We supply packing lines to spare-parts and hardware dealers, who bag small lots by hand. We need a floor-standing bagging machine that makes bags from plastic tube film, holds each one open for filling and then seals it.

1. Volume: 150 machines a year, at a works cost of 6,500 euros or less.
2. Film: flat polyethylene tube, 80 to 400 mm wide, 40 to 100 micrometres thick. Reels have a 76 mm core, measure up to 300 mm across and weigh up to 18 kg.
3. Bags: 50 to 500 mm long. When it only makes empty bags, 40 a minute at 50 mm.
4. Filling: the mouth stays open by at least 90 mm on film of 200 mm and wider. The open bag holds 2 kg, laid in by hand.
5. Filling height: 800 to 950 mm above the floor.
6. Conveyor: our take-away conveyor enters from the operator's right, below the filling point. It is 530 mm wide, needs the space from 150 to 600 mm above the floor, and reaches 450 mm in from the table's right edge.
7. Room: 950 mm wide, 1,300 mm deep with a full reel, 1,350 mm high, loose supply leads aside. Mass up to 150 kg.
8. Supply: a 230 V socket, 1 kW at most, and compressed air at 6 bar.
9. Safety: nothing that closes where a hand can reach presses with more than 150 N. A stop button is within reach of the filling point.
10. Upkeep: the customer's staff change reels and the parts worn by cutting and sealing, with hand tools.
11. Place: dry indoor warehouses.

The maker is a small machine shop with its own sheet metal, welding and machining. It has 10,000 euros for tooling in all, and two fitters.

## Design

**What the film and the goods ask for**

1. **Loads.** I feed at 0.6 m/s, so a 50 mm bag takes 0.08 s. A full reel has an inertia of ½ × 18 × (0.15² + 0.038²) = 0.22 kg·m². Starting it in 0.1 s would take 0.22 × 40 / 0.15 = 59 N of film pull. That number shapes the unwind.

**A bag that hangs, over a conveyor**

2. **Film path.** The film rises behind the table, passes through a portal, over a roller, and runs down through the head, so the mouth faces up. The alternative is a bag lying flat in front of the jaws. From the back of a full reel to the film's vertical run is 824 mm, and a 500 mm bag makes that 1,324 mm, over the limit.

3. **Frame.** Four corner legs of 40 mm tube leave 510 mm between them, too little for the conveyor. I put two 180 × 40 mm legs on the left, with the electrics between them, and carry the table from there. With 500 N on the right edge, two 90 mm channel rails share 280 N·m. At 15.6 cm³ each, that is about 9 MPa. Cross members just above the floor carry feet 280 mm right of the film's centre. The frame is S235 with powder coat; a dry warehouse needs no stainless frame.

**A heavy reel that must not jerk**

4. **Dancer and brake.** The feed nip grips with about 35 N, so it can't start the reel directly. A powered unwinder would, but costs another motor and drive. A dancer with two rollers swings 40 degrees and stores about half a metre of film. As it sinks, it tightens a band brake on the reel shaft through a spring, to an estimated 1.6 N·m, still to be tested. That stops a full reel in 0.22 × 4 / 1.6 = 0.55 s, or 0.16 m of film.

5. **Reel shaft.** It is 20 mm hexagon steel in open acetal saddles, so the reel lifts out. The full weight at mid-span gives 180 × 590 / 4 = 26.6 N·m, or 32 MPa.

6. **Feed.** A 50 mm rubber roller works against a sprung aluminium one. Two springs of 35 N and a friction of 0.5 give the 35 N grip. That takes 35 × 0.025 = 0.9 N·m, against 2.6 N·m from a NEMA 23 stepper through a 2:1 belt. Six comb fingers lie in grooves in the rubber and lift clinging film off. A measuring wheel on the film shows any slip.

**Two seams and a cut in one clamp**

7. **Heat.** A constantly hot upper bar would stand 19 mm from the next bag's film while the operator fills. I use cold aluminium bars with impulse bands, so the seam also cools under pressure. The upper band closes the next bag's bottom; the lower one closes the full bag. Each takes 24 V × 17 A = 408 W, so they fire one at a time.

8. **Clamp.** Two 32 mm cylinders at 4 bar give 2 × 804 × 0.4 = 643 N. Bands and clamping ribs meet silicone pads over 2 × 420 × 7 mm, at 0.11 MPa.

9. **Knife.** A toothed blade of hardened 420 steel rides on the jaw and cuts between the clamped seams. Two twin-piston cylinders give 4 × 201 × 0.6 = 482 N. Its tooth roots pass the film by 6 mm.

**A mouth that opens to suit the film**

10. **Carriage.** Film of 80 mm opens by only 34 mm, and wide film by 105 mm. A plain cylinder has just two end positions, and at a pressure that holds 643 N it would also press that hard on a hand. I use a NEMA 34 stepper, a 2:1 belt and a toothed belt on each side. Holding the clamp and the rear gripper's 94 N takes 737 × 0.0143 = 10.5 N·m at the cross shaft, or 5.3 N·m of the motor's 8.5. That is a little over the drive's continuous 700 N but well under its peak of 1,180 N, and it lasts only while the jaw is shut: at 40 bags a minute at most 0.94 s of 1.5 s, which heats the motor like a steady 737 × √0.63 = 585 N. Until the mouth is shut, the drive's current is limited to 130 N.

11. **Guides.** Jaw and carriage share two size 15 rails, so their faces stay in line. The belts pull 54 mm below the seams' mean height, which with the gripper's push puts 643 × 0.054 + 94 × 0.048 = 39 N·m on the two carriage blocks. The chosen block's rating must cover this.

12. **Grippers.** Suction cups hold each wall. The rear gripper follows the carriage for 50 mm, which brings the mouth out in front of the nip guard and its safety edge.

**Covers and control within the tooling money**

13. **Covers.** A moulding tool for a 790 × 590 mm table cover would use up the tooling money. Vacuum-formed ABS needs only a simple raised tool, and asks for 3 degrees of draft and generous radii. The small panel housing is printed.

14. **Control.** The panel with its stop button stands on the table. The jaw closes at 0.8 bar (129 N). Only within 4 mm of the pads does a safety switch release the 4 bar stage, knife and bands.

15. **Leads and hoses.** Apart from the supply lead, mains stays in the box. Five air tubes reach the carriage in a loop hanging close to the box wall, clear of the conveyor. The band leads reach the jaw in a slack loop.

**Making**

- Frame and portal: sawn tube and bent sheet, welded and powder coated. The head's screw holes are drilled after welding.
- Side plates: laser-cut 10 mm aluminium, with bearing seats milled from the inner face.
- Jaw, beam, bars and arms: 6061 flat bar, milled, and dowelled where position matters.
- Film guides, tray and mouth frame: bent 304 sheet.
- Rollers, axles and shafts: turned from tube and bright bar.
- Bought: cylinders, valves, rails, motors, belts, bearings, sealing bands, switches and power supplies.

**Assembly and service**

1. Weld and coat the frame; fit the feet, wired plate, door and box roof.
2. Build the head on the bench: plates, bridge and rollers, then jaw, blade and carriage, then belts and guards.
3. Lower the head in and screw it to the rails.
4. Fit cover and panel, then portal, brackets, rollers and dancer.
5. Lay in the reel and hook on its brake band; fit the regulator and valve block; connect the air; test leaks, earthing and stop circuit.

For a new reel, slip off the brake band and lift the shaft out. For a new blade, cut the film, set the panel and air nozzles aside, take off the cover, undo six screws from above and draw the blade out through the open mouth.

**Check against the brief**

1. Cost: not costed. The passive unwind, formed covers and bought cylinders serve it. Before release, the parts must be priced against 6,500 euros, the forming tools for cover and door against 10,000, and the assembly hours worked out for two fitters and 150 machines a year.
2. Film and reels: met for size; a 300 mm reel clears the first idler by 26 mm. For film under 115 mm, the measuring wheel must be slid inwards along its rod. Film of 400 mm must run within 4 mm of the centre, since the blade is 408 mm long. Cutting 100 micrometre film is to be tested.
3. Length: met for open bags. Missed for sealed ones at 50 mm, since the two seams' positions use up 50 mm of length. The buyer must say whether 100 mm, with 50 mm between the seams, will do as the shortest sealed bag; closer seams would need a new jaw with smaller cups. Rate: feed, jaw and knife strokes, and parting the carriage by 20 mm and back, take 0.76 s of 1.5 s. Whether the rest covers heating, cooling and acceleration is to be tested.
4. Mouth: met, 105 mm against 90; film of 200 mm allows 2 × (100 − 36) = 128 mm. Load: at 0.6 bar of vacuum and a friction of 0.5, six cups hold 57 N against 20 N, to be tested. Film below 110 mm is too narrow for all six, and the two middle cups alone would hold only 19 N. There I change just the outer cups on the operator's left for plugs, and the reel is slid 13 mm to the right: four cups hold 4 × 314 × 0.06 × 0.5 = 38 N, also to be tested, but film of 80 mm then opens by 34 mm instead of 60. It also meets only one comb finger instead of two, so whether it still comes off the rubber is to be tested. Dropped goods need support from below.
5. Height: met, the bag's mouth is at 828 mm and the table at 870 mm.
6. Conveyor: met. There is no leg on the right, and the space is free from 135 to 685 mm, over the table's 590 mm depth and 500 mm in from its right edge. Bags over about 225 mm long reach down onto a conveyor 600 mm high; how they fill and leave there is to be tested.
7. Room: met with the door shut, about 845 × 1,167 × 1,212 mm. Mass: met, 135 kg without a reel of film.
8. Supply: air met. Power not shown: 825 W of output stays within 1 kW only with supplies at least 83 % efficient, which their data sheets must confirm.
9. Closing force: jaw 129 N, carriage 130 N, grippers 94 N; to be tested. Missed where jaw and rear gripper catch the same fingers, with 129 + 94 = 223 N: the gripper must wait for the jaw's safety switch, which isn't in the model yet. Stop button: met, about 430 mm from the middle of the open mouth. The blade rests 11 mm behind a 5 mm slit, where ISO 13857 asks for 10 mm; a blade 3 mm wider at its teeth would rest only 8 mm back. Its roots pass the film by 6 mm instead of that blade's 9, which the cutting test must cover. Raised ends on the knife guard close the slit's two ends, where the blade lies only 4 mm in.
10. Upkeep: reel and blade met; reaching the band screws and changing the glued pads are to be tested.
11. Place: met, as dry air asks no more of the frame than its paint.

The model below has its seams 50 mm apart, so it can't yet make a sealed bag of 50 mm, and its rear gripper doesn't yet wait for the jaw's safety switch.

design.py (build123d, millimetres) builds the pieces and their assembly, and ends with product, the parts list, where each made piece names the folder of its shop programs. Its other words: bodies: what moves as one, the first standing still; joins: how the copies of a body hold; joints: a tree, each at 0 in the pose drawn; stops: copies that meet at the end of a range; couples: gears, screws, belts and cables; springs: their two ends; cables: drawn only; order: each copy with the way it comes from, and how far; show: about six seconds of the product at work; slings: cloth or cord fast to two bodies; bends: pressed aside as the other moves; carries: the load of its use; yearly: how many are made in a year; spec: the ratings, loads, sizes and flows of such a product; drives: what moves each axis; tools: tool points with their payload. Part 1 of 6:

FILE: design.py
"""Bag forming, filling and sealing machine for tubular film up to 400 mm.

x runs from the table's rear face to the operator, y from the film's centre line to the operator's right, z up from the floor.
"""
import functools
import math

from build123d import *


X, Y, Z = Vector(1, 0, 0), Vector(0, 1, 0), Vector(0, 0, 1)
SIDES = (-1, 1)  # left, right
LOW, HIGH = (Align.CENTER, Align.CENTER, Align.MIN), (Align.CENTER, Align.CENTER, Align.MAX)


def polar(radius, degrees):
    """A step in the side view: x to the operator, z up."""
    return Vector(radius * math.cos(math.radians(degrees)), 0, radius * math.sin(math.radians(degrees)))


def belt_centres(pitch, teeth, small, large):
    """Centre distance of two toothed pulleys in a belt of so many teeth."""
    free, step = pitch * (teeth - (small + large) / 2), pitch * (large - small) / math.pi
    return (free + math.sqrt(free ** 2 - 2 * step ** 2)) / 4


# ---- Welded frame
DEPTH, LEFT, RIGHT = 590, -480, 310
BASE_Z, BAND_Z, BAND_TOP, TABLE_Z, TOP = 55, 725, 815, 870, 1170
TUBE, RUNNER_H, LEG_W, TUBE_R = 40, 80, 180, 5
WALL = 4  # tubes, band and brackets
LEG_IN = -250
LEG_OUT = LEG_IN - LEG_W
CORNER_R, CORNER_T, CORNER_LEG, RAIL_FLANGE = 30, 3, 20.4, 35
RUNNER_END, RUNNER_FOOT_X, LEG_FOOT_Y, CROSS_FOOT_Y = -440, -400, -390, 280
FOOT_D, FOOT_H, FOOT_STUD, WELD_NUT_H = 70, 28, 50, 10
FEET = [(RUNNER_FOOT_X, LEG_IN - TUBE / 2), (RUNNER_FOOT_X, RIGHT - TUBE / 2)] + [(x, y) for x in (TUBE / 2, DEPTH - TUBE / 2) for y in (LEG_FOOT_Y, CROSS_FOOT_Y)]
BOX_Z, BOX_TOP, BOX_T = 425, 722, 3
BOX_NOTCH = (228, 684)  # x and z: room for the carriage belt stage; the left side plate closes it
MAINS_GLAND, LOOP_GROMMET, MOTOR_GROMMET, GROMMET_HOLE = Vector(480, -390, BOX_Z), Vector(440, LEG_IN, 706), Vector(262, LEG_IN, 706), 18
LEG_GLANDS = {"conduit": Vector(0, -330, 560), "signals": Vector(0, -285, 600), "air": Vector(0, -312, 690), "spare": Vector(0, -385, 548), "blank": Vector(0, -385, 510)}
GLAND_HOLES = {"conduit": 20, "signals": 16, "air": 16, "spare": 16.5, "blank": 20.5}  # the first three are tapped, 1.5 pitch
LEG_SPARE, LEG_SPARE_D = Vector(0, -385, 470), 8
LEG_EXITS = {"conduit": LEG_GLANDS["conduit"] + X * TUBE, "signals": Vector(TUBE, -322, 600), "air": Vector(TUBE, -312, 730)}  # the air rises in the leg and passes over the box
ROOF_Z, ROOF_T, ROOF_GAP, ROOF_LIP, ROOF_HOLE = 694, 1.5, 6, 724, 25
ROOF_GROMMETS = {"power": Vector(341, -378, ROOF_Z + ROOF_T), "signals": Vector(450, -378, ROOF_Z + ROOF_T)}
START_SOCKET = Vector(420, -350, BOX_Z)  # for a foot switch

# ---- Portal
PORTAL_IN, PORTAL_Z, BEAM_H, ARM_END = 250, 722, 90, 265
PORTAL_OUT, PORTAL_MID = PORTAL_IN + TUBE, PORTAL_IN + TUBE / 2
BEAM_HOLE_Y, BEAM_HOLE_Z, BEAM_ACCESS = 222, (1098, 1150), (30, 1147, 14)  # spare holes for accessories: y, z, and y, z, diameter
UPRIGHT_SPARE_Z, UPRIGHT_SIDE_Z = (852, 1045), (929, 960)
ROD, PORTAL_ROLLER, ROD_D, ROD_BORE = Vector(-70, 0, 1015), Vector(-70, 0, 948), 12, 12.2
CLEAT_T, CLEAT_W, CLEAT_TIP, CLEAT_END = 3, 22, -82, 284
RIVET_NUT_D, RIVET_NUT_L = 9, 14  # flush blind rivet nuts M6 under the cleats
TIE_X, TIE_Z, TIE_H, TIE_T = -38, 750, 40, 2
NOZZLE_BLOCK, NOZZLE_BLOCK_SIZE = Vector(225, 0, TOP - TUBE - 10), (40, 40, 20)
ELBOW_AT = Vector(7, -316, 1118)
CABLE_TIES, TIE_EYE = [Vector(-29, y, TOP - BEAM_H) for y in (92, -212)], 5
CRUSH_D, CRUSH_WALL, PORTAL_NUT_H = 14, 2.5, 6.5  # tubes in the uprights and weld nuts in the frame, for the portal's bolts

# ---- Unwind
REEL, REEL_D, CORE_D, FILM_Y, FILM_T = Vector(-412, 0, 782), 92, 76, (-80, 80), 0.2
SHAFT_AF, JOURNAL_D, SHAFT_HEX_Y = 20, 14, 280
SADDLE_W, SADDLE_H, SADDLE_T, SADDLE_TOP, SADDLE_PLATE_T = 52, 50, 10, 802, 3
SHAFT_PLAY, SHAFT_LEAD_IN, SADDLE_MOUTH, SADDLE_VEE = 1.5, 4, 26, 30  # the shaft finds its seat by its chamfers and the saddles' mouths
SHAFT_END = PORTAL_OUT + SADDLE_T - SHAFT_PLAY
DISC_D, DISC_T, DISC_PLUG, HUB_D, HUB_L = 105, 6, 14, 44, 28
BRACKET_FLANGE, BRACKET_TOP_END, BRACKET_LOW_END, BRACKET_TIP_Z = 40, -345, -295, 540
BRACKET_SPARE = [(-304, 790), (-355, 761)]
IDLERS = [Vector(x, 0, 785) for x in (-222, -143)]
ROLLER_D, ROLLER_BORE, AXLE_D, LONG_ROLLER, SHORT_ROLLER = 28, 20, 12, 556, 444
SMALL_BEARING, LARGE_BEARING = (10, 22, 6), (12, 28, 8)  # 6900 and 6001: bore, outside, width
LARGE_SHOULDER, SMALL_SEAT, LARGE_SEAT = 24, SMALL_BEARING[1] - 0.01, LARGE_BEARING[1] - 0.01  # M7 in aluminium
PIVOT, DANCER_ANGLE, DANCER_SWING = Vector(-405, 0, 560), -32, 40
DANCER_IN, DANCER_W, DANCER_TAIL, DANCER_TIP = 291.5, 36, 32, 250
DANCER_BAR_AT, DANCER_ROLLERS_AT, DANCER_BAR_D, DANCER_SPARE_AT = 80, (155, 230), 22, (50, 125)
DANCER_BAR = PIVOT + polar(DANCER_BAR_AT, DANCER_ANGLE)
DANCER_ROLLERS = [PIVOT + polar(s, DANCER_ANGLE) for s in DANCER_ROLLERS_AT]
STOP_D, STOP_ARM = 13, 22  # the heads of two screws on each bracket stop the dancer
DANCER_STOPS = [PIVOT + polar(s, a) + polar((DANCER_W + STOP_D) / 2, a + 90) for s, a in ((-STOP_ARM, DANCER_ANGLE), (STOP_ARM, DANCER_ANGLE + DANCER_SWING))]
STRAP_POST, STRAP_POST_D, STRAP_Y, STRAP_W, STRAP_T = Vector(-424, 0, 668), 12, 268, 25, 1.5
STRAP_SAG = (-400, 545, 36)  # x, z and radius of the slack strap's bight
# the reel's band brake lies outside the right bracket; the dancer draws it on through a spring as it sinks
BRAKE_Y, DRUM_D, DRUM_W, STUB_D, BRAKE_BAND_W, BRAKE_BAND_T, BRAKE_EYE_D = 312.5, 32, 13, 8, 10, 1.2, 4
DRUM_RIM_D, DRUM_GROOVE = 36, BRAKE_BAND_W + 1
BRAKE_POST, BRAKE_END, ANCHOR_D = Vector(-428, 0, 735), BRAKE_Y + DRUM_W / 2, 6
BRAKE_ANCHOR = PIVOT + polar(DANCER_SPARE_AT[0], DANCER_ANGLE)
BRAKE_WAY = (REEL + X * DRUM_D / 2 - BRAKE_ANCHOR).normalized()
BRAKE_SPRING_D, BRAKE_WIRE, BRAKE_COILS, BRAKE_FREE, BRAKE_FITTED = 12, 1.2, 18, 42, 78  # 34 N and 1.6 N m with the dancer down; 2 N with it up
BRAKE_HOOKS = [BRAKE_ANCHOR + BRAKE_WAY * (ANCHOR_D / 2 + s) for s in (0, BRAKE_FITTED)]
WHEEL_D, WHEEL_W, WHEEL_Y, WHEEL_SWING = 55, 10, 52, 147
WHEEL = PORTAL_ROLLER + polar((ROLLER_D + WHEEL_D) / 2 + FILM_T, 150)
WHEEL_ARM_Y, WHEEL_ARM_T, WHEEL_HUB_L, WHEEL_HUB_D, COLLAR_D, COLLAR_W = 72, 8, 46, 20, 28, 10
ENCODER_D, ENCODER_L, ENCODER_PILOT, ENCODER_PCD = 38, 40, 20, 30

# ---- Covers: vacuum-formed ABS
SKIN, DRAFT, RIM_R, HOOD_R, SEAM = 3, 3, 16, 7, 0.5
SKIN_PLAY = 0.3  # the formed door may be this much thicker at its rim
HOOD_Y, CHEEK_Y, HOOD_FRONT, HOOD_Z, CHEEK_Z = 282, 220, 313, 930, 966
CHEEK_X = (163, 200, 272)  # foot of the rear slope, and the two ends of the top
HOOD_GROOVES, GROOVE_W, GROOVE_DEEP, GROOVE_SLOPE = (45, 75, 105, 135), 13, 2, 25
GUTTER_Y, GUTTER_DEEP, GUTTER_SLOPE, DENT_SLOPE = (-440, -332), (14, 24), 70, 35  # the gutter under the panel runs through both rims and falls to the front
MOUTH_X, MOUTH_Y, MOUTH_DEEP, MOUTH_RIM, WINDOW_X, WINDOW_Y, WINDOW_R = 440, 214, 10.5, 23, 205, 228, 11
DOOR_RIM, DOOR_RIBS, DOOR_RIB_X = LEG_OUT - 1, (447, 488, 655, 697), (36, 556)
HINGE, HINGE_Z, HINGE_H, HINGE_T, HINGE_LEAF = Vector(-4, LEG_OUT, 0), (467, 680), 50, 2.5, 20
DOOR_SWING, STAY_X, STAY_Y, STAY_D = 100, 260, (-454, -414), 4  # a cord holds the open door off the regulator
SWITCH_SINK, SWITCH_RECESS, SWITCH_HOLES = 6, 80, 48
SWITCH_AT = Vector(513, LEFT + SWITCH_SINK, 553)
CATCH_Z, DOOR_SWITCH_Z, DOOR_CLIP = 620, 676, Vector(135, LEFT + SKIN, 676)
LOCK_X, LOCK_Y, LOCK_D, LOCK_L, CAM_L, CAM_W, CAM_T = 518, -452, 19, 16, 35, 16, 2  # a cam lock in the door's underside
KEEPER_Y, KEEPER_Z, KEEPER_H, KEEPER_T, KEEPER_SLOT = (-468, -386), 443, 22, 3, (-460.5, -426, 6)
LUG_X, LUG_Z, LUG_W, LUG_T = (70, 530), 835, 20, 4
PANEL_SLOPE, PANEL_W, PANEL_NOSE_W, PANEL_STEPS, PANEL_WALL = 7.5, 184, 132, (148, 172, 210), 3
PANEL = Location((368, -366, 927), (0, PANEL_SLOPE, 0))
SCREEN_X, SCREEN_SIZE, STOP_AT, RESET_AT, PANEL_GLAND_Z = 72, (94, 150), (174, -24), (174, 34), -30
GLAND_POCKET, PANEL_SEAM, PANEL_PORT, LEGEND_D, LEGEND_T = (8, 42, -13), (-9.2, 0.6, 0.4), (43, -20, 28, 9), 40, 0.5
PANEL_FEET, PANEL_FOOT_D, PANEL_Z = [(x, -366 + s * 84) for x in (390, 500) for s in SIDES], 8, TABLE_Z + 1.5
NOSE_FEET, NOSE_FOOT_D = [(558, y) for y in (-408, -356)], 12  # they stand in the gutter, ahead of the buttons
PANEL_BOSSES = [(x, -366 + s * y) for x, y in ((372, 82), (562, 56)) for s in SIDES]

# ---- Head: all that lies under the covers
FILM_X = 262
PLATE_IN, PLATE_T = 235, 10
PLATE_OUT = PLATE_IN + PLATE_T
PLATE_X, PLATE_Z, EAR_X, EAR_TOP, GUARD_X = (38, 552), 728, (10, 580), 835, 298
LOOM_HOLE, LOOM_D, HEATER_HOLE = Vector(70, 0, 867), 50, Vector(186, 0, 860)
DOWEL_D, DOWEL_L, DOWEL_TIGHT, DOWEL_FREE = 4, 16, 3.99, 4.02  # ISO 2338 m6: tight in one piece, free in the other
HEAD_ROLLER = Vector(FILM_X - ROLLER_D / 2, 0, 945)
FEED_D, FEED_CORE_D, FEED_FACE, SHOULDER_D, END_PLAY = 50, 30, 440, 16, 0.2
FEED = Vector(FILM_X - FEED_D / 2, 0, 900)
SLEEVE_GROOVES, SLEEVE_GROOVE, COMB_FINGER, COMB_TOP = range(-150, 151, 60), (6, 5.5), 3, 903  # the comb's fingers lie in these grooves and lift the film off
FINGER_BAR, FINGER_BAR_D = Vector(219.5, 0, 934), 20  # it shuts the gap between the hood and the head roller
PINCH, PINCH_END_D, PINCH_LIFT, PINCH_SINK = Vector(FILM_X + FILM_T + ROLLER_D / 2, 0, FEED.Z), 8, 2, 1.2
PINCH_SLOT, PINCH_SLOT_SIZE, IDLER_SLOT_SIZE = PINCH + X * (PINCH_LIFT - PINCH_SINK) / 2, (PINCH_END_D + PINCH_LIFT + PINCH_SINK + 0.1, PINCH_END_D + 0.1), (17, 9)
SPRING_X, SPRING_D, SPRING_WIRE, SPRING_COILS, SPRING_FREE = PINCH.X + PINCH_END_D / 2, 6.5, 1, 8, 22.5
FEED_MOTOR = FEED + polar(belt_centres(3, 100, 20, 40), 188)
NEMA_23 = dict(side=56.4, length=76, encoder=18, holes=47.14, screw=5, flange=5, pilot=38.1, shaft=8, reach=24)
NEMA_34 = dict(side=86, length=118, encoder=20, holes=69.6, screw=6, flange=10, pilot=73, shaft=14, reach=37)
CROSS, IDLER_X, CROSS_BODY_Y = Vector(190, 0, 748), 535, 206
CARRIAGE_MOTOR = CROSS + polar(belt_centres(5, 85, 28, 56), 190.5)
MOTOR_SLIDE = 5  # each motor slides in slots to tighten its belt
PULLEY_Y, KEY, KEY_L = -PLATE_OUT - 1, 4, 20
# pitch, teeth, belt width, bore, hub diameter, hub length, flange thickness, pitch line over the teeth
FEED_MOTOR_PULLEY, FEED_PULLEY = (3, 20, 9, 8, 18, 7, 1, 0.38), (3, 40, 9, 12, 26, 7, 1, 0.38)
CARRIAGE_MOTOR_PULLEY, CROSS_PULLEY, BELT_PULLEY = (5, 28, 15, 14, 30, 8, 1.5, 0.57), (5, 56, 15, 12, 32, 8, 1.5, 0.57), (5, 18, 16, 12, 26, 8, 1.5, 0.6)
BELT_Y, BELT_T = 216, 1.5
BELT_R = BELT_PULLEY[0] * BELT_PULLEY[1] / 2 / math.pi
BELT_TOP = CROSS.Z + BELT_R - BELT_PULLEY[7] + BELT_T
CLAMP_X, CLAMP_SIZE, CLAMP_GROOVE, CLAMP_FLANK = 323, (60, 32, 8), (2.5, 17.4, 1.3), 30  # a groove's floor takes the tip of an AT5 tooth, 2.5 x 1.2 with flanks of 25 degrees
BELT_GUARD_X, BELT_GUARD_FOOT, BELT_GUARD_Y, BELT_GUARD_TOP, BELT_GUARD_SLOT = 361, 220, 196.5, 768, 20
BAY_L, BAY_Y, BAY_TOP, BAY_RELIEF = 236, 204, 750, 2  # beside the bag the guard's wall stands back for film of 400, and the belt clamp passes over it
RAIL_X, RAIL_Z, RAIL_L, RAIL_PITCH, BLOCK_H, BLOCK_W, BLOCK_L, BLOCK_HOLES = 320, 800, 400, 40, 16, 32, 58.8, 25
JAW_BLOCK_X, CARRIAGE_BLOCK_X = 155, 322
ARM_OUT, ARM_T, ARM_LAND, ARM_SEAT = PLATE_IN - BLOCK_H, 10, 1, BLOCK_W + 0.15  # an arm has a seat for the rail's block in each face
ARM_IN, ARM_MID = ARM_OUT - ARM_T, ARM_OUT - ARM_T / 2
MOUTH_STROKE, KNIFE_STROKE, GRIP_STROKE, CUP_SQUEEZE = 160, 20, 10, 1
GRIP_CARRY = 50  # the rear gripper follows the carriage so far, and brings the whole mouth out from under the guard
SEAL_GAP, PAD_SQUEEZE = 20, 0.4  # the pads stop the jaw before its cylinders end their stroke of 25
SEAL_STROKE = SEAL_GAP + PAD_SQUEEZE
BUFFER_D, BUFFER_H, BUFFER_AT, BUFFER_LUG, STOP_BLOCK = 12, 6, Vector(340, -227, 825), (40, 12, 14), (24, 10, 14)
BUFFER_REACH = BUFFER_LUG[0] / 2 + BUFFER_H
CARRIAGE_STOPS = [Vector(BUFFER_AT.X + s * (BUFFER_REACH + STOP_BLOCK[0] / 2) + go, 0, BUFFER_AT.Z) for s, go in ((-1, 0), (1, MOUTH_STROKE))]
BRIDGE_X, BRIDGE_Z, DECK_X, DECK_Y, DECK_Z, DECK_T = (55, 75), (778, 838), 185, 40, 802, 12
SEAL_Y, SEAL_Z, SEAL_SIDE, SEAL_BODY, SEAL_ROD, SEAL_HOLES, SEAL_PORT = 175, 808, 47, 69, 7, 32.5, 8.2  # ISO 21287, bore 32
JAW_X, JAW_T, JAW_Y, JAW_Z, JAW_H = 188, 25, 223, 772, 80
SLOT_Z, SLOT_Y, GRIP_WINDOW_Y, GRIP_WINDOW_Z, CUP_WINDOW_Y = (821, 832), 209, 86, 800, 106
# each bar stays cold and carries an impulse band on its nose; a rib under the nose clamps the film, so that no load hangs on the hot seam
SEAM_Z, SEAM_L, BAR_DEEP, BAR_Z, NOSE_H, NOSE_DEEP, RIB_H = (791, 841), 420, 30, (-10, 8), 5, 2, 3
BAR_X, BAR_SCREW_Y = JAW_X + JAW_T, (-190, -60, 60, 190)
BAND_T, BAND_EYE, TERMINAL_POST_Y, TERMINAL_POST_D = 0.5, 8, 216.5, 11
BAND_X, LEAD_CLIP = BAR_X + BAR_DEEP - BAND_T, Vector(JAW_X + 6, -185, JAW_Z + JAW_H)
PAD_X, PAD_T, PAD_Z, PAD_SINK = BAR_X + BAR_DEEP + SEAL_GAP, 6, (-9, 7), 2
BEAM_X, BEAM_Z = PAD_X + PAD_T - PAD_SINK, 770
# one safety switch is on while the carriage is within 2.5 of shut, the other while the jaw is within 4 of the pads
HOME_SWITCH, JAW_SWITCH, SENSOR_D = Vector(BEAM_X + 2.5, -JAW_Y - 1.5, 816), Vector(BAR_X + SEAL_GAP - 4, -JAW_Y - 1.5, 816), 12
KNIFE_Y, KNIFE_FACE, KNIFE_TIP, KNIFE_W, KNIFE_L, KNIFE_T, TOOTH_PITCH, TOOTH_DEEP, KNIFE_BEVEL = 118, 165, 232, 65, 408, 1.5, 6, 3, 25
# twin-rod cylinders: width, height, body length, gap, plate, rod, rods apart, fixing screws apart, their size, their place behind the plate's face
KNIFE_CYLINDER, GRIP_CYLINDER = (54, 21, 73, 7, 8, 8, 24, 45, 4, 50), (42, 17, 57, 3, 8, 6, 18, 34, 3, 43)
LONG_GRIP_CYLINDER = (*GRIP_CYLINDER[:2], GRIP_CYLINDER[2] + GRIP_CARRY, *GRIP_CYLINDER[3:])
HOLDER_X, HOLDER_Z, HOLDER_T = (154, JAW_X), DECK_Z + KNIFE_CYLINDER[1], 4
KNIFE_SWITCH = Vector(100, -97, HOLDER_Z)  # it lies in the top of the left cylinder, and is on while the knife is back
KNIFE_DECK_X, KNIFE_DECK_W, DECK_COUNTERBORE = 98, 60, (9.5, 5.5)
KNIFE_Z, KNIFE_GROOVE, KNIFE_GROOVE_DEEP = HOLDER_Z + HOLDER_T + KNIFE_T / 2, 5, 11
SHROUD_DEEP, SHROUD_Y, SHROUD_Z, SHROUD_WEB, SHROUD_END = 32, 208, (806, 826), 4.5, (2.5, 4.5)  # with the upper bar it leaves a slit of 5, and the teeth rest 11 behind it
GRIP_Z, GRIP_BAR, CUP_D, CUP_H, CUP_Y, GALLERY = DECK_Z + GRIP_CYLINDER[1] / 2, (20, 80, 16), 20, 12, (-26, 0, 26), (9, 1)
CUP_RAIL, OVAL_L, OVAL_Y = (10, 160, 16), 60, 70  # the oval cups have a valve of their own, for wide film; for film under 110, which runs 13 to the right, the left outer round cups are changed for M5 plugs
GRIP_FRONT = FILM_X - GRIP_STROKE - CUP_H + CUP_SQUEEZE
GRIP_FACE = GRIP_FRONT - GRIP_BAR[0] - CUP_RAIL[0]
ACROSS = Location((2 * FILM_X, 0, 0), (0, 0, 180))  # from behind the film to the same place before it
SHELF_X, CARRIAGE_ARM_END, CARRIAGE_ARM_TOP = (340, 390), 392, BELT_TOP + CLAMP_SIZE[2] + 75
TRAY_END, TRAY_SIDE_X, TRAY_SIDE_Z, THIN = 420, (298, 390), 833, 1.5
APRON_X, APRON_SIDE_X, APRON_SIDE_Z, APRON_T = (301, TRAY_END - 3, 481), (318, 468), 820, 3  # the mouth's frame: the tray never leaves it, and it bears the cover
APRON_Z = BEAM_Z + JAW_H + 2 * THIN
GUIDE_Z, GUIDE_TOP, GUIDE_GAP, GUIDE_DEEP, GUARD_Z, GUARD_TOP, GUARD_LIP = 854, 878, 2.5, 32, 855, 926, 42
LIP_ANGLE = 138  # the guard's lip leaves less than a fingertip's gap to the head roller
FUNNEL_GAP, FUNNEL_LEAN, FUNNEL_TOP = 0.5, 5, 886  # the front guide leads the film past the pads
SAFETY_EDGE = (12, 422, 20)
TERMINAL_X, TERMINAL_Y, TERMINAL_TOP = (45, 80), 112, 880

# ---- Air supply and electrical box
REGULATOR, REGULATOR_SHELF, REGULATOR_T = Vector(-38, -362, 735), 757, 3
BLOW_VALVE = Vector(-182, -PORTAL_OUT, 742)
MOUNT_X, MOUNT_Z, MOUNT_T, MOUNT_GAP = (48, 542), (434, 692), 4, 12
MOUNT_Y = LEG_IN - BOX_T - MOUNT_GAP - MOUNT_T
MOTOR_SUPPLY, LOGIC_SUPPLY, DRIVES, BOARD = (181, 620), (116, 487), ((319, 620), (363, 620)), (456, 635)  # x and z on the plate
DIN_RAIL, DIN_L, BAND_CONTROLLER, FILTER = (276, 492), 208, (425, 492), (494, 492)
SUPPLY_HOLES = [(a * 75, b * 25) for a in SIDES for b in SIDES], [(a * 27, 0) for a in SIDES]
BOARD_PORTS = {"valves": (-38, 37), "start": (-14, 37), "encoder": (-1, 37), "display": (14, 37), "blow valve": (31, 37),
               "supply": (-48, -37), "bands": (-34, -37), "feed drive": (-18, -37), "carriage drive": (2, -37), "safety": (26, -37)}  # sockets on the board
BOARD_SIZE, BOARD_HOLES, BOARD_GAP, BOARD_T = (130, 90), (120, 80), 8, 1.6

# ---- Screws
PITCH = {3: 0.5, 4: 0.7, 5: 0.8, 6: 1, 8: 1.25, 10: 1.5, 12: 1.75}
CLEARANCE = {3: 3.4, 4: 4.5, 5: 5.5, 6: 6.6, 8: 9, 10: 11}
G_EIGHTH, G_EIGHTH_PITCH, G_EIGHTH_CORE = 9.73, 0.907, 8.8
STANDARD = {"Cap": "ISO4762", "Button": "ISO7380", "Sunk": "ISO10642", "Set": "ISO4026", "Hex": "ISO4017"}
# the sizes that turn, shake or clamp thin sheet are bought with a patch of thread lock
LOCKED = {"Cap": {3: (14, 20, 35), 4: (10, 16, 25, 35), 5: (35,), 6: (16,)}, "Button": {3: (5, 6), 4: (5, 10), 5: (20,), 6: (12, 16, 20)}, "Sunk": {4: (16,)}, "Set": {4: (5, 8)}}
SCREW_SETS = []


class Screws:
    """Like screws that go in at one step: the seats of their heads, the way they point, and the thickness that they clamp."""

    def __init__(self, kind, d, length, grip, way, seats, mirrored=False, also=None):
        self.kind, self.d, self.length, self.grip = kind, d, length, grip
        self.spots = [(Vector(seat), Vector(way)) for seat in seats]
        if mirrored:
            self.spots += [(Vector(p.X, -p.Y, p.Z), Vector(w.X, -w.Y, w.Z)) for p, w in self.spots]
        if also:
            self.spots += [((also * Pos(p)).position, (also * Pos(p + w)).position - (also * Pos(p)).position) for p, w in self.spots]
        self.piece = f"{kind} screw M{d}x{length}" + " with thread lock" * (length in LOCKED.get(kind, {}).get(d, ()))
        first = sum(len(s.spots) for s in SCREW_SETS if s.piece == self.piece) + 1
        self.names = [f"{self.piece}-{first + k}" for k in range(len(self.spots))]
        SCREW_SETS.append(self)


def at_y(y, *points):
    return [Vector(p.X, y, p.Z) for p in points]


def square(centre, y, pitch):
    return [Vector(centre.X + a * pitch / 2, y, centre.Z + b * pitch / 2) for a in SIDES for b in SIDES]


def on_plate(centre, height, *steps):
    """Points on the mounting plate's face, or so far before it."""
    return [Vector(centre[0] + a, MOUNT_Y - height, centre[1] + b) for a, b in steps]


LEAN = math.tan(math.radians(DRAFT))
PORTAL_SCREWS = Screws("Cap", 8, 55, TUBE + 2 * WALL, X, [(-TUBE - WALL, -PORTAL_MID, z) for z in (745, 792)], True)
CLEAT_SCREWS = Screws("Cap", 6, 16, CLEAT_T, X, [(-TUBE - CLEAT_T, -PORTAL_MID, p.Z) for p in (PORTAL_ROLLER, ROD)], True)
PORTAL_AXLE_SCREWS = Screws("Button", 6, 12, CLEAT_T, Y, at_y(-PLATE_IN - CLEAT_T, PORTAL_ROLLER, ROD), True)
TIE_SCREWS = Screws("Button", 4, 10, TIE_T, -Y, [(-TUBE / 2, TIE_T - PORTAL_IN, TIE_Z + TIE_H / 2)], True)
SPARE_BOLT = Screws("Hex", 10, 50, 36, -Z, [(-TUBE / 2, BEAM_HOLE_Y, TOP + 36)])  # parked in the beam; it carries nothing
NOZZLE_SCREWS = Screws("Cap", 4, 25, NOZZLE_BLOCK_SIZE[2], Z, [NOZZLE_BLOCK + Vector(s * 14, -s * 13, -10) for s in SIDES])
ELBOW_SCREW = Screws("Button", 4, 8, 3, -X, [(3, -PORTAL_MID - 8, ELBOW_AT.Z - 13)])
SADDLE_SCREWS = Screws("Button", 4, 20, SADDLE_T + SADDLE_PLATE_T, Y, square(Vector(REEL.X, 0, SADDLE_TOP - SADDLE_H / 2), -PORTAL_OUT - SADDLE_T - SADDLE_PLATE_T, 36), True)
IDLER_SCREWS = Screws("Button", 6, 16, WALL, Y, at_y(-PORTAL_OUT, *IDLERS), True)
DANCER_SCREWS = Screws("Button", 6, 16, WALL, Y, at_y(-DANCER_IN - WALL, DANCER_BAR, *DANCER_ROLLERS), True)
STOP_SCREWS = Screws("Cap", 8, 16, WALL, Y, at_y(-PORTAL_OUT, *DANCER_STOPS), True)
POST_SCREW = Screws("Button", 6, 16, WALL, -Y, at_y(PORTAL_OUT, STRAP_POST))
BRAKE_POST_SCREW = Screws("Button", 6, 16, WALL, Y, at_y(PORTAL_OUT - WALL, BRAKE_POST))
DRUM_WAY = polar(1, 35).cross(Y)
DRUM_SCREW = Screws("Set", 4, 8, 0, -DRUM_WAY, [REEL + Y * BRAKE_Y + DRUM_WAY * (STUB_D / 2 - 0.5 + 8)])
ENCODER_SCREWS = Screws("Cap", 3, 12, WHEEL_ARM_T, Y, at_y(WHEEL_ARM_Y - WHEEL_ARM_T / 2, *[WHEEL + polar(ENCODER_PCD / 2, a) for a in (50, 170, 290)]))
COLLAR_Y = [WHEEL_ARM_Y + s * ((WHEEL_HUB_L + COLLAR_W) / 2 + END_PLAY) for s in SIDES]
COLLAR_SCREWS = Screws("Set", 4, 8, 0, -Z, [(ROD.X, y, ROD.Z + ROD_D / 2 + 8) for y in COLLAR_Y])
WHEEL_SCREW = Screws("Set", 4, 5, 0, -Z, [(WHEEL.X, WHEEL_Y + 8.5, WHEEL.Z + 2.5 + 5)])
BLOW_SCREWS = Screws("Cap", 4, 12, 6, Y, [BLOW_VALVE + Vector(-41, -6, z) for z in (-2, 20)])
REGULATOR_SCREWS = Screws("Cap", 4, 10, REGULATOR_T, X, [(-REGULATOR_T, REGULATOR.Y + s * 25, 788) for s in SIDES])
HINGE_SCREWS = Screws("Button", 4, 8, HINGE_T, X, [(-HINGE_T, HINGE.Y + 13, z + s * 16) for z in HINGE_Z for s in SIDES])
LEAF_WAY = Vector(1, LEAN, 0).normalized()
DOOR_SCREWS = Screws("Button", 4, 12, HINGE_T + SKIN + SKIN_PLAY, LEAF_WAY, [Vector(12 * LEAN, DOOR_RIM - 12, z + s * 16) - LEAF_WAY * (HINGE_T + SKIN_PLAY) for z in HINGE_Z for s in SIDES])
SWITCH_SCREWS = Screws("Button", 4, 16, 6 + SKIN, Y, square(SWITCH_AT, SWITCH_AT.Y - 6, SWITCH_HOLES))
CATCH_SCREWS = Screws("Cap", 4, 20, 14, X, [(DEPTH - TUBE - 14, LEG_OUT + 14, CATCH_Z + s * 14) for s in SIDES])
DOOR_SWITCH_SCREWS = Screws("Cap", 4, 20, 14, X, [(DEPTH - TUBE - 14, LEG_OUT + y, DOOR_SWITCH_Z) for y in (10, 24)])
KEEPER_SCREWS = Screws("Button", 4, 8, KEEPER_T, X, [(DEPTH - TUBE - KEEPER_T, LEG_OUT + y, KEEPER_Z) for y in (16, 36)])
ROOF_SCREWS = [Screws("Button", 4, 8, ROOF_T, X * s, [(DEPTH / 2 + s * (DEPTH / 2 - TUBE - ROOF_T), y, ROOF_Z + 14) for y in (-290, -400)]) for s in SIDES]
EYE_T, SILL_WAY = 2, Vector(0, LEAN, 1).normalized()
STAY_SCREWS = [Screws("Button", 4, 12, SKIN + SKIN_PLAY + EYE_T, SILL_WAY, [Vector(STAY_X, STAY_Y[0], BOX_Z + LEAN * (DOOR_RIM - STAY_Y[0])) - SILL_WAY * SKIN_PLAY]), Screws("Button", 4, 12, BOX_T + EYE_T, Z, [(STAY_X, STAY_Y[1], BOX_Z)])]
COVER_SCREWS = [Screws("Button", 4, 8, SKIN, Vector(0, -s, -LEAN).normalized(), [(x, y - s * LEAN * (LUG_Z - BAND_TOP), LUG_Z) for x in LUG_X]) for s, y in zip(SIDES, (LEFT, RIGHT))]
PANEL_SCREWS = Screws("Sunk", 3, 10, 3, Z, [(x, y, PANEL_Z) for x, y in PANEL_BOSSES])
EAR_SCREWS = Screws("Cap", 5, 30, EAR_TOP - BAND_TOP + WALL, -Z, [(x, -PLATE_IN - PLATE_T / 2, EAR_TOP) for x in (20, DEPTH - 20)], True)
BRIDGE_SCREWS = Screws("Cap", 6, 25, PLATE_T, Y, [(sum(BRIDGE_X) / 2, -PLATE_OUT, z) for z in (797, 819)], True)
RAIL_SCREWS = Screws("Cap", 4, 16, PLATE_T, Y, [(RAIL_X + (k - 4.5) * RAIL_PITCH, -PLATE_OUT, RAIL_Z) for k in range(10)], True)
HEAD_AXLE_SCREWS = Screws("Button", 6, 20, PLATE_T, Y, at_y(-PLATE_OUT, HEAD_ROLLER, FINGER_BAR), True)
FEED_MOTOR_SCREWS = Screws("Cap", 5, 25, NEMA_23["flange"] + PLATE_T, -Y, square(FEED_MOTOR, NEMA_23["flange"] - PLATE_IN, NEMA_23["holes"]))
CARRIAGE_MOTOR_SCREWS = Screws("Cap", 6, 30, NEMA_34["flange"] + PLATE_T, -Y, square(CARRIAGE_MOTOR, NEMA_34["flange"] - PLATE_IN, NEMA_34["holes"]))
FEED_SET_SCREWS = Screws("Set", 4, 5, 0, -Z, [(p.X, PULLEY_Y - 3.5, p.Z + d / 2 - 0.5 + 5) for p, d in ((FEED_MOTOR, 8), (FEED, 12))])
STAGE_SET_SCREWS = Screws("Set", 4, 5, 0, -Z, [(p.X, PULLEY_Y - 4, p.Z + top + 5) for p, top in ((CARRIAGE_MOTOR, 9), (CROSS, 7.5))])
CROSS_SET_SCREWS = Screws("Set", 4, 5, 0, -Z, [(CROSS.X, 5 - PLATE_IN, CROSS.Z + 7.5 + 5)], True)
DECK_SCREWS = Screws("Cap", 6, 35, BRIDGE_X[1] - BRIDGE_X[0], X, [(BRIDGE_X[0], y, DECK_Z - DECK_T / 2) for y in (-28, 0, 28)])
SEAL_SCREWS = Screws("Cap", 6, 30, BRIDGE_X[1] - BRIDGE_X[0], X, [(BRIDGE_X[0], a * SEAL_HOLES / 2 - SEAL_Y, SEAL_Z + b * SEAL_HOLES / 2) for a in SIDES for b in SIDES], True)
TERMINAL_SCREWS = Screws("Cap", 5, 14, 5, -Z, [(sum(BRIDGE_X) / 2, -TERMINAL_Y - 8, BRIDGE_Z[1] + 5)], True)
KNIFE_CYLINDER_SCREWS = Screws("Cap", 4, 25, 16, -Z, [(KNIFE_FACE - KNIFE_CYLINDER[9], s * KNIFE_CYLINDER[7] / 2 - KNIFE_Y, DECK_Z + 16) for s in SIDES], True)
GRIP_CYLINDER_SCREWS = Screws("Cap", 3, 20, 13, -Z, [(GRIP_FACE - GRIP_CYLINDER[9], s * GRIP_CYLINDER[7] / 2, DECK_Z + 13) for s in SIDES], also=ACROSS)
GRIP_BAR_SCREWS = Screws("Cap", 3, 35, GRIP_FRONT - GRIP_FACE, -X, [(GRIP_FRONT, s * 13, GRIP_Z - 4) for s in SIDES], also=ACROSS)
HOLDER_SCREWS = Screws("Button", 4, 10, HOLDER_T, -Z, [(KNIFE_FACE - 4, s * 21 - KNIFE_Y, HOLDER_Z + HOLDER_T) for s in SIDES], True)
KNIFE_SCREWS = Screws("Button", 3, 5, KNIFE_T, -Z, [(KNIFE_TIP - KNIFE_W + 8, y, HOLDER_Z + HOLDER_T + KNIFE_T) for y in (-190, -114, -38)], True)  # behind the jaw, open from above
JAW_BLOCK_SCREWS = Screws("Cap", 3, 14, ARM_T, -Y, square(Vector(JAW_BLOCK_X, 0, RAIL_Z), -ARM_IN, BLOCK_HOLES), True)
CARRIAGE_BLOCK_SCREWS = Screws("Cap", 3, 14, ARM_T, -Y, square(Vector(CARRIAGE_BLOCK_X, 0, RAIL_Z), -ARM_IN, BLOCK_HOLES), True)
JAW_SCREWS = Screws("Cap", 5, 35, JAW_T, -X, [(JAW_X + JAW_T, -ARM_MID, z) for z in (777, 813)], True)
BEAM_SCREWS = Screws("Cap", 5, 35, JAW_T, X, [(BEAM_X, -ARM_MID, z) for z in (777, 819)], True)
BAR_SCREWS = Screws("Cap", 4, 35, JAW_T, X, [(JAW_X, y, z) for z in SEAM_Z for y in BAR_SCREW_Y])
SHROUD_SCREWS = Screws("Cap", 4, 35, JAW_T, X, [(JAW_X, y, SHROUD_Z[0] + 7) for y in (-198, -155)], True)
KNIFE_DECK_SCREWS = Screws("Cap", 5, 30, JAW_T - DECK_COUNTERBORE[1], -X, [(BAR_X - DECK_COUNTERBORE[1], s * 20 - KNIFE_Y, DECK_Z - DECK_T / 2) for s in SIDES], True)
HEATER_SCREWS = Screws("Button", 3, 6, BAND_T, -X, [(BAND_X + BAND_T, s * TERMINAL_POST_Y, z) for z in SEAM_Z for s in SIDES])
CLIP_SCREW = Screws("Button", 4, 10, 1.6, -Z, [LEAD_CLIP + Z * 1.6])
BUFFER_LUG_SCREWS = Screws("Cap", 4, 20, ARM_T + 2 * ARM_LAND, -Y, [(BUFFER_AT.X + s * 5, ARM_LAND - ARM_IN, BUFFER_AT.Z) for s in SIDES], True)
STOP_BLOCK_SCREWS = [Screws("Cap", 5, 20, PLATE_T, Y, [(p.X + s * 6, -PLATE_OUT, p.Z) for s in SIDES], True) for p in CARRIAGE_STOPS]
APRON_SCREWS = Screws("Button", 4, 12, APRON_T, Y, [(x, -PLATE_OUT - APRON_T, 828) for x in (333, 453)], True)
SHELF_SCREWS = Screws("Button", 5, 20, ARM_T, Y, [(x, -ARM_OUT, DECK_Z - DECK_T / 2) for x in (358, 380)], True)
TRAY_SCREWS = Screws("Button", 4, 10, THIN, Y, [(x, -ARM_OUT - ARM_LAND - THIN, 840) for x in (312, 378)], True)
CLAMP_BLOCK_SCREWS = Screws("Sunk", 4, 16, CLAMP_SIZE[2], Z, [(CLAMP_X + s * 10, -ARM_MID, BELT_TOP) for s in SIDES], True)
CLAMP_SCREWS = Screws("Cap", 4, 16, CLAMP_SIZE[2], Z, [(CLAMP_X + a * 15, b * 12 - BELT_Y, BELT_TOP - CLAMP_SIZE[2]) for a in SIDES for b in SIDES], True)
BELT_GUARD_SCREWS = Screws("Button", 4, 10, THIN, Z, [(BELT_GUARD_X + s * 90, -PLATE_IN - PLATE_T / 2, PLATE_Z - THIN) for s in SIDES], True)
GUIDE_SCREWS = Screws("Button", 4, 10, THIN, -Y, [(FILM_X - x, THIN - PLATE_IN, GUIDE_Z + 11) for x in (14, 26)], True, ACROSS)
GUARD_SCREWS = Screws("Button", 4, 10, THIN, -X, [(GUARD_X + THIN, -PLATE_IN - PLATE_T / 2, z) for z in (880, 916)], True)
MOUNT_SCREWS = Screws("Cap", 5, 10, MOUNT_T, Y, [(x, MOUNT_Y, z) for x in (MOUNT_X[0] + 9, MOUNT_X[1] - 9) for z in (MOUNT_Z[0] + 10, MOUNT_Z[1] - 32)])
SPACER_SCREWS = Screws("Button", 5, 8, BOX_T, -Y, at_y(LEG_IN, *[seat for seat, _ in MOUNT_SCREWS.spots]))
SUPPLY_SCREWS = Screws("Button", 4, 8, MOUNT_T, -Y, on_plate(MOTOR_SUPPLY, -MOUNT_T, *SUPPLY_HOLES[0]) + on_plate(LOGIC_SUPPLY, -MOUNT_T, *SUPPLY_HOLES[1]))
DRIVE_SCREWS = Screws("Button", 4, 8, 3, Y, [p for centre in DRIVES for p in on_plate(centre, 3, (0, -56), (0, 56))])
RELAY_SCREWS = Screws("Button", 4, 8, 3, Y, on_plate(BAND_CONTROLLER, 3, (0, -46), (0, 46)))
FILTER_SCREWS = Screws("Button", 4, 5, 1, Y, on_plate(FILTER, 1, (0, -38), (0, 38)))
DIN_SCREWS = Screws("Button", 4, 5, 1, Y, on_plate(DIN_RAIL, 1, *[(s * (DIN_L / 2 - 7), 0) for s in SIDES]))
BOARD_SCREWS = Screws("Button", 3, 5, BOARD_T, Y, on_plate(BOARD, BOARD_GAP + BOARD_T, *[(a * BOARD_HOLES[0] / 2, b * BOARD_HOLES[1] / 2) for a in SIDES for b in SIDES]))
EARTH_SCREW = Screws("Button", 5, 12, 2, -Z, [(150, -350, BOX_Z + BOX_T + 2)])
# dowels: the middle of each, and the way into the piece that grips it
BRIDGE_DOWELS = [(Vector(sum(BRIDGE_X) / 2, s * PLATE_IN, z), Y * -s) for s in SIDES for z in (784, 832)]
JAW_DOWELS = [(Vector(JAW_X, s * y, z), -X) for s in SIDES for y, z in ((ARM_MID, 802), (KNIFE_Y - 8, DECK_Z - DECK_T / 2), (KNIFE_Y + 8, DECK_Z - DECK_T / 2))]
BEAM_DOWELS = [(Vector(BEAM_X + JAW_T, s * ARM_MID, 803), X) for s in SIDES]


def nut_places(screws):
    """Where the nuts of these screws seat."""
    return [aimed(seat + way * screws.grip, way, X if way.cross(Z).length < 0.5 else Z) for seat, way in screws.spots]


# ---- Features that many pieces share
def aimed(point, way, x_way=None):
    """The place whose z axis points this way."""
    return Location(Plane(Vector(point), x_dir=x_way, z_dir=Vector(way)))


class Datum:
    """A piece's own origin. Its planes, blocks and holes take the machine's coordinates."""

    def __init__(self, *point):
        self.at = Vector(*point)
        self.place = Location(self.at)

    def plan(self, z):
        return Plane(Z * z - self.at, X, Z)

    def side(self, y):
        return Plane(Y * y - self.at, X, -Y)

    def front(self, x):
        return Plane(X * x - self.at, Y, X)

    def block(self, xs, ys, zs, mode=Mode.ADD):
        with Locations(Vector(sum(xs), sum(ys), sum(zs)) / 2 - self.at):
            Box(*(abs(b - a) for a, b in (xs, ys, zs)), mode=mode)

    def holes(self, d, points, way, deep, pointed=False):
        with Locations(*[aimed(Vector(p) - self.at, way) for p in points]):
            Cylinder(d / 2, deep, align=LOW, mode=Mode.SUBTRACT)
            if pointed:
                with Locations((0, 0, deep)):
                    Cone(d / 2, 0, d / 2 / math.tan(math.radians(59)), align=LOW, mode=Mode.SUBTRACT)

    def thread(self, d, points, way, deep):
        """Blind tapped holes, drilled two pitches deeper."""
        self.holes(d, points, way, deep)
        self.holes(d - PITCH[d], points, way, deep + 2 * PITCH[d], pointed=True)

    def dowelled(self, dowels, through=0):
        """Reamed holes: blind where the dowels are pressed in, or through the wall that they locate."""
        for point, way in dowels:
            if through:
                self.holes(DOWEL_FREE, [point], -way, through)
            else:
                self.holes(DOWEL_TIGHT, [point], way, DOWEL_L / 2 + 2, pointed=True)

    def clear(self, *sets):
        """Clearance holes for screws."""
        for screws in sets:
            for seat, way in screws.spots:
                self.holes(CLEARANCE[screws.d], [seat - way], way, screws.grip + 2)
                if screws.kind == "Sunk":
                    with Locations(aimed(seat - self.at, way)):
                        Cone(1.12 * screws.d + 0.1, 0, 1.12 * screws.d + 0.1, align=LOW, mode=Mode.SUBTRACT)

    def tap(self, *sets, through=0):
        """Tapped holes for screws: blind, or through a wall of that thickness."""
        for screws in sets:
            for seat, way in screws.spots:
                mouth = seat + way * screws.grip
                if through:
                    self.holes(screws.d, [mouth - way], way, through + 2)
                else:
                    self.thread(screws.d, [mouth], way, math.ceil(screws.length - screws.grip + 1.5 * PITCH[screws.d]))


OWN = Datum(0, 0, 0)


def grown(points, by):
    """A line of points moved sideways, to its left."""
    points = [Vector(p) for p in points]
    normals = [Z.cross((b - a).normalized()) for a, b in zip(points, points[1:])]
    return [p + (a + b) * by / (1 + a.dot(b)) for p, a, b in zip(points, normals[:1] + normals, normals + normals[-1:])]


def folded(points, t, r):
    """The section of a sheet of thickness t that lies left of a line of points, bent to the inner radius r."""
    line, other = grown(points, 0), grown(points, t)
    with BuildSketch() as section:
        Polygon(*line, *other[::-1], align=None)
        for k in range(1, len(line) - 1):
            left_turn = (line[k] - line[k - 1]).cross(line[k + 1] - line[k]).Z > 0
            for corner, radius in ((other[k], r if left_turn else r + t), (line[k], r + t if left_turn else r)):
                fillet(section.vertices().sort_by_distance(corner)[0], radius)
    return section.sketch


def hollow(centre, w, h):
    """The section of the frame's tubes."""
    with BuildSketch() as section:
        with Locations(centre):
            RectangleRounded(w, h, TUBE_R)
            RectangleRounded(w - 2 * WALL, h - 2 * WALL, TUBE_R - WALL, mode=Mode.SUBTRACT)
    return section.sketch


def turned(*profile, axis=Axis.Z):
    """A round piece from its half section, as (radius, length along the axis)."""
    with BuildPart() as part:
        with BuildSketch(Plane.XZ if axis == Axis.Z else Plane.XY):
            Polygon(*profile, align=None)
        revolve(axis=axis)
    return part.part


def both_ends(*half):
    """The half section of a piece that is the same at both ends, from one end's points."""
    return [*[(r, -y) for r, y in half[::-1]], *half]


# ---- Welded frame
REAR_LEG, FRONT_LEG = (Datum(x, LEG_IN - LEG_W / 2, BASE_Z + WALL) for x in (TUBE / 2, DEPTH - TUBE / 2))
RUNNER, CROSS_MEMBER = Datum(0, LEG_IN - TUBE / 2, BASE_Z + RUNNER_H / 2), Datum(TUBE / 2, LEG_IN, BASE_Z + RUNNER_H / 2)
REAR_RAIL, FRONT_RAIL, LEFT_RAIL, RIGHT_RAIL = Datum(0, LEG_IN, BAND_Z), Datum(DEPTH, LEG_IN, BAND_Z), Datum(CORNER_R, LEFT, BAND_Z), Datum(CORNER_R + CORNER_LEG, RIGHT, BAND_Z)
BOX_WALL, LUG = Datum(TUBE, LEG_IN, BOX_Z), Datum(LUG_X[0], LEFT, BAND_TOP)
LEG_L = BAND_TOP - BASE_Z - 2 * WALL
CHANNEL = [(RAIL_FLANGE, BAND_TOP - BAND_Z), (0, BAND_TOP - BAND_Z), (0, 0), (RAIL_FLANGE, 0)]


def make_rear_leg():
    o = REAR_LEG
    with BuildPart() as leg:
        extrude(hollow((0, 0), TUBE, LEG_W), LEG_L, Z)
        o.clear(PORTAL_SCREWS)
        o.tap(HINGE_SCREWS, REGULATOR_SCREWS, ROOF_SCREWS[0], through=WALL)
        for name, d in GLAND_HOLES.items():
            o.holes(d, [LEG_GLANDS[name]], X, WALL)
        o.holes(LEG_SPARE_D, [LEG_SPARE], X, WALL)
        o.holes(GROMMET_HOLE, LEG_EXITS.values(), -X, WALL)
    return leg.part


def make_front_leg():
    o = FRONT_LEG
    with BuildPart() as leg:
        extrude(hollow((0, 0), TUBE, LEG_W), LEG_L, Z)
        o.tap(CATCH_SCREWS, DOOR_SWITCH_SCREWS, KEEPER_SCREWS, ROOF_SCREWS[1], through=WALL)
    return leg.part


def make_leg_cap():
    with BuildPart() as cap:
        with BuildSketch():
            RectangleRounded(TUBE, LEG_W, TUBE_R)
            with Locations((0, LEG_FOOT_Y - REAR_LEG.at.Y)):  # the foot's stud; at the top, a vent
                Circle(7, mode=Mode.SUBTRACT)
        extrude(amount=WALL)
    return cap.part


def make_runner():
    o = RUNNER
    with BuildPart() as runner:
        extrude(Plane.YZ * hollow((0, 0), TUBE, RUNNER_H), -RUNNER_END - WALL, -X)
        o.holes(14, [(RUNNER_FOOT_X, o.at.Y, BASE_Z)], Z, WALL)
        o.holes(8, [(RUNNER_END + 22, o.at.Y, BASE_Z + RUNNER_H)], -Z, WALL)
    return runner.part


def make_cross_member():
    o = CROSS_MEMBER
    with BuildPart() as member:
        extrude(Plane.XZ * hollow((0, 0), TUBE, RUNNER_H), RIGHT - LEG_IN - WALL, Y)
        o.holes(14, [(o.at.X, CROSS_FOOT_Y, BASE_Z)], Z, WALL)
        o.holes(8, [(o.at.X, CROSS_FOOT_Y, BASE_Z + RUNNER_H)], -Z, WALL)
    return member.part


def tube_cap(width):
    with BuildPart() as cap:
        with BuildSketch():
            RectangleRounded(TUBE, width, TUBE_R)
        extrude(amount=WALL)
    return cap.part


def make_tube_cap():
    return tube_cap(RUNNER_H)


def make_upright_cap():
    return tube_cap(TUBE)


def make_rear_rail():
    with BuildPart() as rail:
        extrude(Plane.XZ * folded(CHANNEL, WALL, WALL), RIGHT - CORNER_R - LEG_IN, Y)
        REAR_RAIL.clear(PORTAL_SCREWS, EAR_SCREWS)
    return rail.part


def make_front_rail():
    with BuildPart() as rail:
        extrude(Plane((0, 0, 0), -X, Y) * folded(CHANNEL, WALL, WALL), RIGHT - CORNER_R - LEG_IN, Y)
        FRONT_RAIL.clear(EAR_SCREWS)
    return rail.part


def make_left_rail():
    with BuildPart() as rail:
        extrude(Plane.YZ * folded(CHANNEL, WALL, WALL), DEPTH - 2 * LEFT_RAIL.at.X, X)
    return rail.part


def make_right_rail():
    with BuildPart() as rail:
        extrude(Plane((0, 0, 0), -Y, -X) * folded(CHANNEL, WALL, WALL), DEPTH - 2 * RIGHT_RAIL.at.X, X)
    return rail.part


def make_band_corner():
    """A quarter round about z, with one straight leg along y that reaches the rounded corner of the frame's leg."""
    with BuildPart() as corner:
        with BuildSketch():
            Circle(CORNER_R)
            Circle(CORNER_R - CORNER_T, mode=Mode.SUBTRACT)
            Rectangle(CORNER_R, CORNER_R, align=Align.MAX, mode=Mode.INTERSECT)
            with Locations((-CORNER_R, 0)):
                Rectangle(CORNER_T, CORNER_LEG, align=Align.MIN)
        extrude(amount=(BAND_TOP - BAND_Z) / 2, both=True)
    return corner.part


def make_cover_lug():
    with BuildPart() as lug:
        inside = SKIN / math.cos(math.radians(DRAFT))
        extrude(Plane.YZ * folded([(inside + LEAN * 30, 30), (inside, 0), (30, 0)], LUG_T, LUG_T), LUG_W / 2, X, both=True)
        LUG.tap(COVER_SCREWS[0], through=LUG_T)
    return lug.part


def make_box_wall():
    o = BOX_WALL
    with BuildPart() as wall:
        extrude(o.front(TUBE) * folded([(LEG_OUT, BOX_Z), (LEG_IN, BOX_Z), (LEG_IN, BOX_TOP)], BOX_T, BOX_T), DEPTH - 2 * TUBE, X)
        o.block((TUBE, BOX_NOTCH[0]), (LEG_IN - BOX_T, LEG_IN), (BOX_NOTCH[1], BOX_TOP), Mode.SUBTRACT)
        o.holes(16.5, [MAINS_GLAND, START_SOCKET], Z, BOX_T)
        o.holes(GROMMET_HOLE, [LOOP_GROMMET, MOTOR_GROMMET], -Y, BOX_T)
        o.clear(SPACER_SCREWS, STAY_SCREWS[1])
        o.tap(EARTH_SCREW, through=BOX_T)
    return wall.part

ROOF, KEEPER = Datum(DEPTH / 2, LEG_IN, ROOF_Z), Datum(DEPTH - TUBE, LEG_OUT, KEEPER_Z)


def make_box_roof():
    """It parts the electrics from the belts and the air."""
    o, bend = ROOF, 2 * ROOF_T
    with BuildPart() as roof:
        ends = folded([(TUBE, ROOF_Z + 22), (TUBE, ROOF_Z), (DEPTH - TUBE, ROOF_Z), (DEPTH - TUBE, ROOF_Z + 22)], ROOF_T, ROOF_T)
        extrude(o.side(LEG_IN - ROOF_GAP) * ends, LEG_W - ROOF_GAP - bend - 2, -Y)
        lip = folded([(LEG_OUT, ROOF_LIP), (LEG_OUT, ROOF_Z), (LEG_OUT + 10, ROOF_Z)], ROOF_T, ROOF_T)
        extrude(o.front(DEPTH / 2) * lip, DEPTH / 2 - TUBE - bend - 1, X, both=True)
        o.holes(ROOF_HOLE, ROOF_GROMMETS.values(), -Z, ROOF_T)
        o.clear(*ROOF_SCREWS)
    return roof.part


def make_lock_keeper():
    o, (y0, y1, height) = KEEPER, KEEPER_SLOT
    with BuildPart() as keeper:
        with BuildSketch(o.front(DEPTH - TUBE)):
            with Locations((sum(KEEPER_Y) / 2, KEEPER_Z)):
                RectangleRounded(KEEPER_Y[1] - KEEPER_Y[0], KEEPER_H, 3)
            with Locations(((y0 + y1) / 2, KEEPER_Z)):
                RectangleRounded(y1 - y0, height, 1, mode=Mode.SUBTRACT)
        extrude(amount=-KEEPER_T)
        o.clear(KEEPER_SCREWS)
    return keeper.part


MOUNT = Datum(MOUNT_X[0], MOUNT_Y, MOUNT_Z[0])


def make_mounting_plate():
    o = MOUNT
    with BuildPart() as plate:
        with BuildSketch(o.side(MOUNT_Y)):
            with Locations((sum(MOUNT_X) / 2, sum(MOUNT_Z) / 2)):
                RectangleRounded(MOUNT_X[1] - MOUNT_X[0], MOUNT_Z[1] - MOUNT_Z[0], 4)
        extrude(amount=-MOUNT_T)
        o.clear(MOUNT_SCREWS, SUPPLY_SCREWS)
        o.tap(DRIVE_SCREWS, RELAY_SCREWS, FILTER_SCREWS, DIN_SCREWS, through=MOUNT_T)
        o.holes(3, at_y(MOUNT_Y, *[seat for seat, _ in BOARD_SCREWS.spots]), Y, MOUNT_T)
    return plate.part


def make_controller_board():
    with BuildPart() as board:
        with BuildSketch():
            Rectangle(*BOARD_SIZE)
            with GridLocations(*BOARD_HOLES, 2, 2):
                Circle(1.6, mode=Mode.SUBTRACT)
        extrude(amount=BOARD_T)
    return board.part


# ---- Portal
UPRIGHT, PORTAL_BEAM, PORTAL_ARM = Datum(-TUBE / 2, -PORTAL_MID, PORTAL_Z), Datum(-TUBE / 2, 0, TOP - BEAM_H / 2), Datum(0, 0, TOP - TUBE / 2)
CLEAT, TIE, NOZZLE = Datum(-TUBE, -PORTAL_MID, ROD.Z), Datum(TIE_X, 0, TIE_Z), Datum(NOZZLE_BLOCK)


def make_upright():
    o = UPRIGHT
    with BuildPart() as upright:
        extrude(hollow((0, 0), TUBE, TUBE), TOP - WALL - PORTAL_Z, Z)
        o.clear(PORTAL_SCREWS)
        o.holes(CRUSH_D + 0.5, [seat + X * WALL for seat, _ in PORTAL_SCREWS.spots], X, WALL)
        o.holes(RIVET_NUT_D, [seat + X * CLEAT_T for seat, _ in CLEAT_SCREWS.spots], X, WALL)
        o.tap(ELBOW_SCREW, through=WALL)
        o.holes(6, [(-TUBE, -PORTAL_MID, z) for z in UPRIGHT_SPARE_Z], X, WALL)
        for y, way in ((-PORTAL_OUT, Y), (-PORTAL_IN, -Y)):
            o.holes(6, [(-TUBE / 2, y, z) for z in UPRIGHT_SIDE_Z], way, WALL)
            o.holes(TIE_SCREWS.d, [(-TUBE / 2, y, TIE_Z + TIE_H / 2)], way, WALL)
    return upright.part


def make_crush_tube():
    """It carries a portal bolt's force through the hollow upright."""
    with BuildPart() as tube:
        with BuildSketch():
            Circle(CRUSH_D / 2)
            Circle(CRUSH_D / 2 - CRUSH_WALL, mode=Mode.SUBTRACT)
        extrude(amount=TUBE - WALL)
    return tube.part


def make_portal_beam():
    o = PORTAL_BEAM
    with BuildPart() as beam:
        extrude(Plane.XZ * hollow((0, 0), TUBE, BEAM_H), PORTAL_IN, Y, both=True)
        o.holes(8, [(-TUBE, s * BEAM_HOLE_Y, z) for s in SIDES for z in BEAM_HOLE_Z], X, WALL)
        o.holes(BEAM_ACCESS[2], [(-TUBE, s * BEAM_ACCESS[0], BEAM_ACCESS[1]) for s in SIDES], X, WALL)
        o.tap(SPARE_BOLT, through=WALL)
    return beam.part


def make_portal_arm():
    o = PORTAL_ARM
    with BuildPart() as arm:
        extrude(Plane.YZ * hollow((0, 0), RUNNER_H, TUBE), ARM_END - WALL, X)
        o.tap(NOZZLE_SCREWS, through=WALL)
    return arm.part


def make_roller_cleat():
    o = CLEAT
    with BuildPart() as cleat:
        extrude(folded([(CLEAT_TIP + TUBE, PORTAL_MID - PLATE_IN), (0, PORTAL_MID - PLATE_IN), (0, PORTAL_MID - CLEAT_END)][::-1], CLEAT_T, CLEAT_T), CLEAT_W / 2, Z, both=True)
        fillet(cleat.faces().sort_by(Axis.X)[0].edges().filter_by(Axis.Y), 6)
        o.clear(CLEAT_SCREWS, PORTAL_AXLE_SCREWS)
    return cleat.part


def make_tie_strip():
    o = TIE
    with BuildPart() as strip:
        extrude(folded([(-TIE_X - 8, PORTAL_IN), (0, PORTAL_IN), (0, -PORTAL_IN), (-TIE_X - 8, -PORTAL_IN)], TIE_T, TIE_T), TIE_H, Z)
        o.clear(TIE_SCREWS)
    return strip.part


def make_nozzle_block():
    """Three G1/8 ports (ISO 228) that meet in the middle."""
    o = NOZZLE
    with BuildPart() as block:
        Box(*NOZZLE_BLOCK_SIZE)
        for way in (X, Y, -Y):
            o.holes(G_EIGHTH, [NOZZLE_BLOCK - way * 20], way, 9)
        o.holes(G_EIGHTH_CORE, [NOZZLE_BLOCK - Y * 20], Y, 40)
        o.holes(G_EIGHTH_CORE, [NOZZLE_BLOCK - X * 20], X, 20, pointed=True)
        o.clear(NOZZLE_SCREWS)
    return block.part


def axle(half, end=0):
    """A fixed roller axle along z: seats for two 6900 bearings, and M6 at each end, or a plain end that slides in a slot."""
    seat = (LONG_ROLLER if half > PORTAL_IN else SHORT_ROLLER) / 2 - SMALL_BEARING[2] - 1
    r = SMALL_BEARING[0] / 2
    tip = [(r, half - 0.5), (r - 0.5, half), (0, half)] if not end else [(r, half - 0.5), (r - 0.5, half), (end / 2, half), (end / 2, half + PLATE_T - 0.5), (end / 2 - 0.5, half + PLATE_T), (0, half + PLATE_T)]
    with BuildPart() as part:
        add(turned(*both_ends((AXLE_D / 2, seat), (r, seat), *tip)))
        for s in SIDES if not end else ():
            Datum(0, 0, 0).thread(6, [(0, 0, s * half)], Z * -s, 14)
    return part.part


def make_idler_axle():
    return axle(PORTAL_OUT - WALL)


def make_dancer_axle():
    return axle(DANCER_IN)


def make_short_axle():
    return axle(PLATE_IN)


def make_pinch_axle():
    return axle(PLATE_IN - END_PLAY, PINCH_END_D)
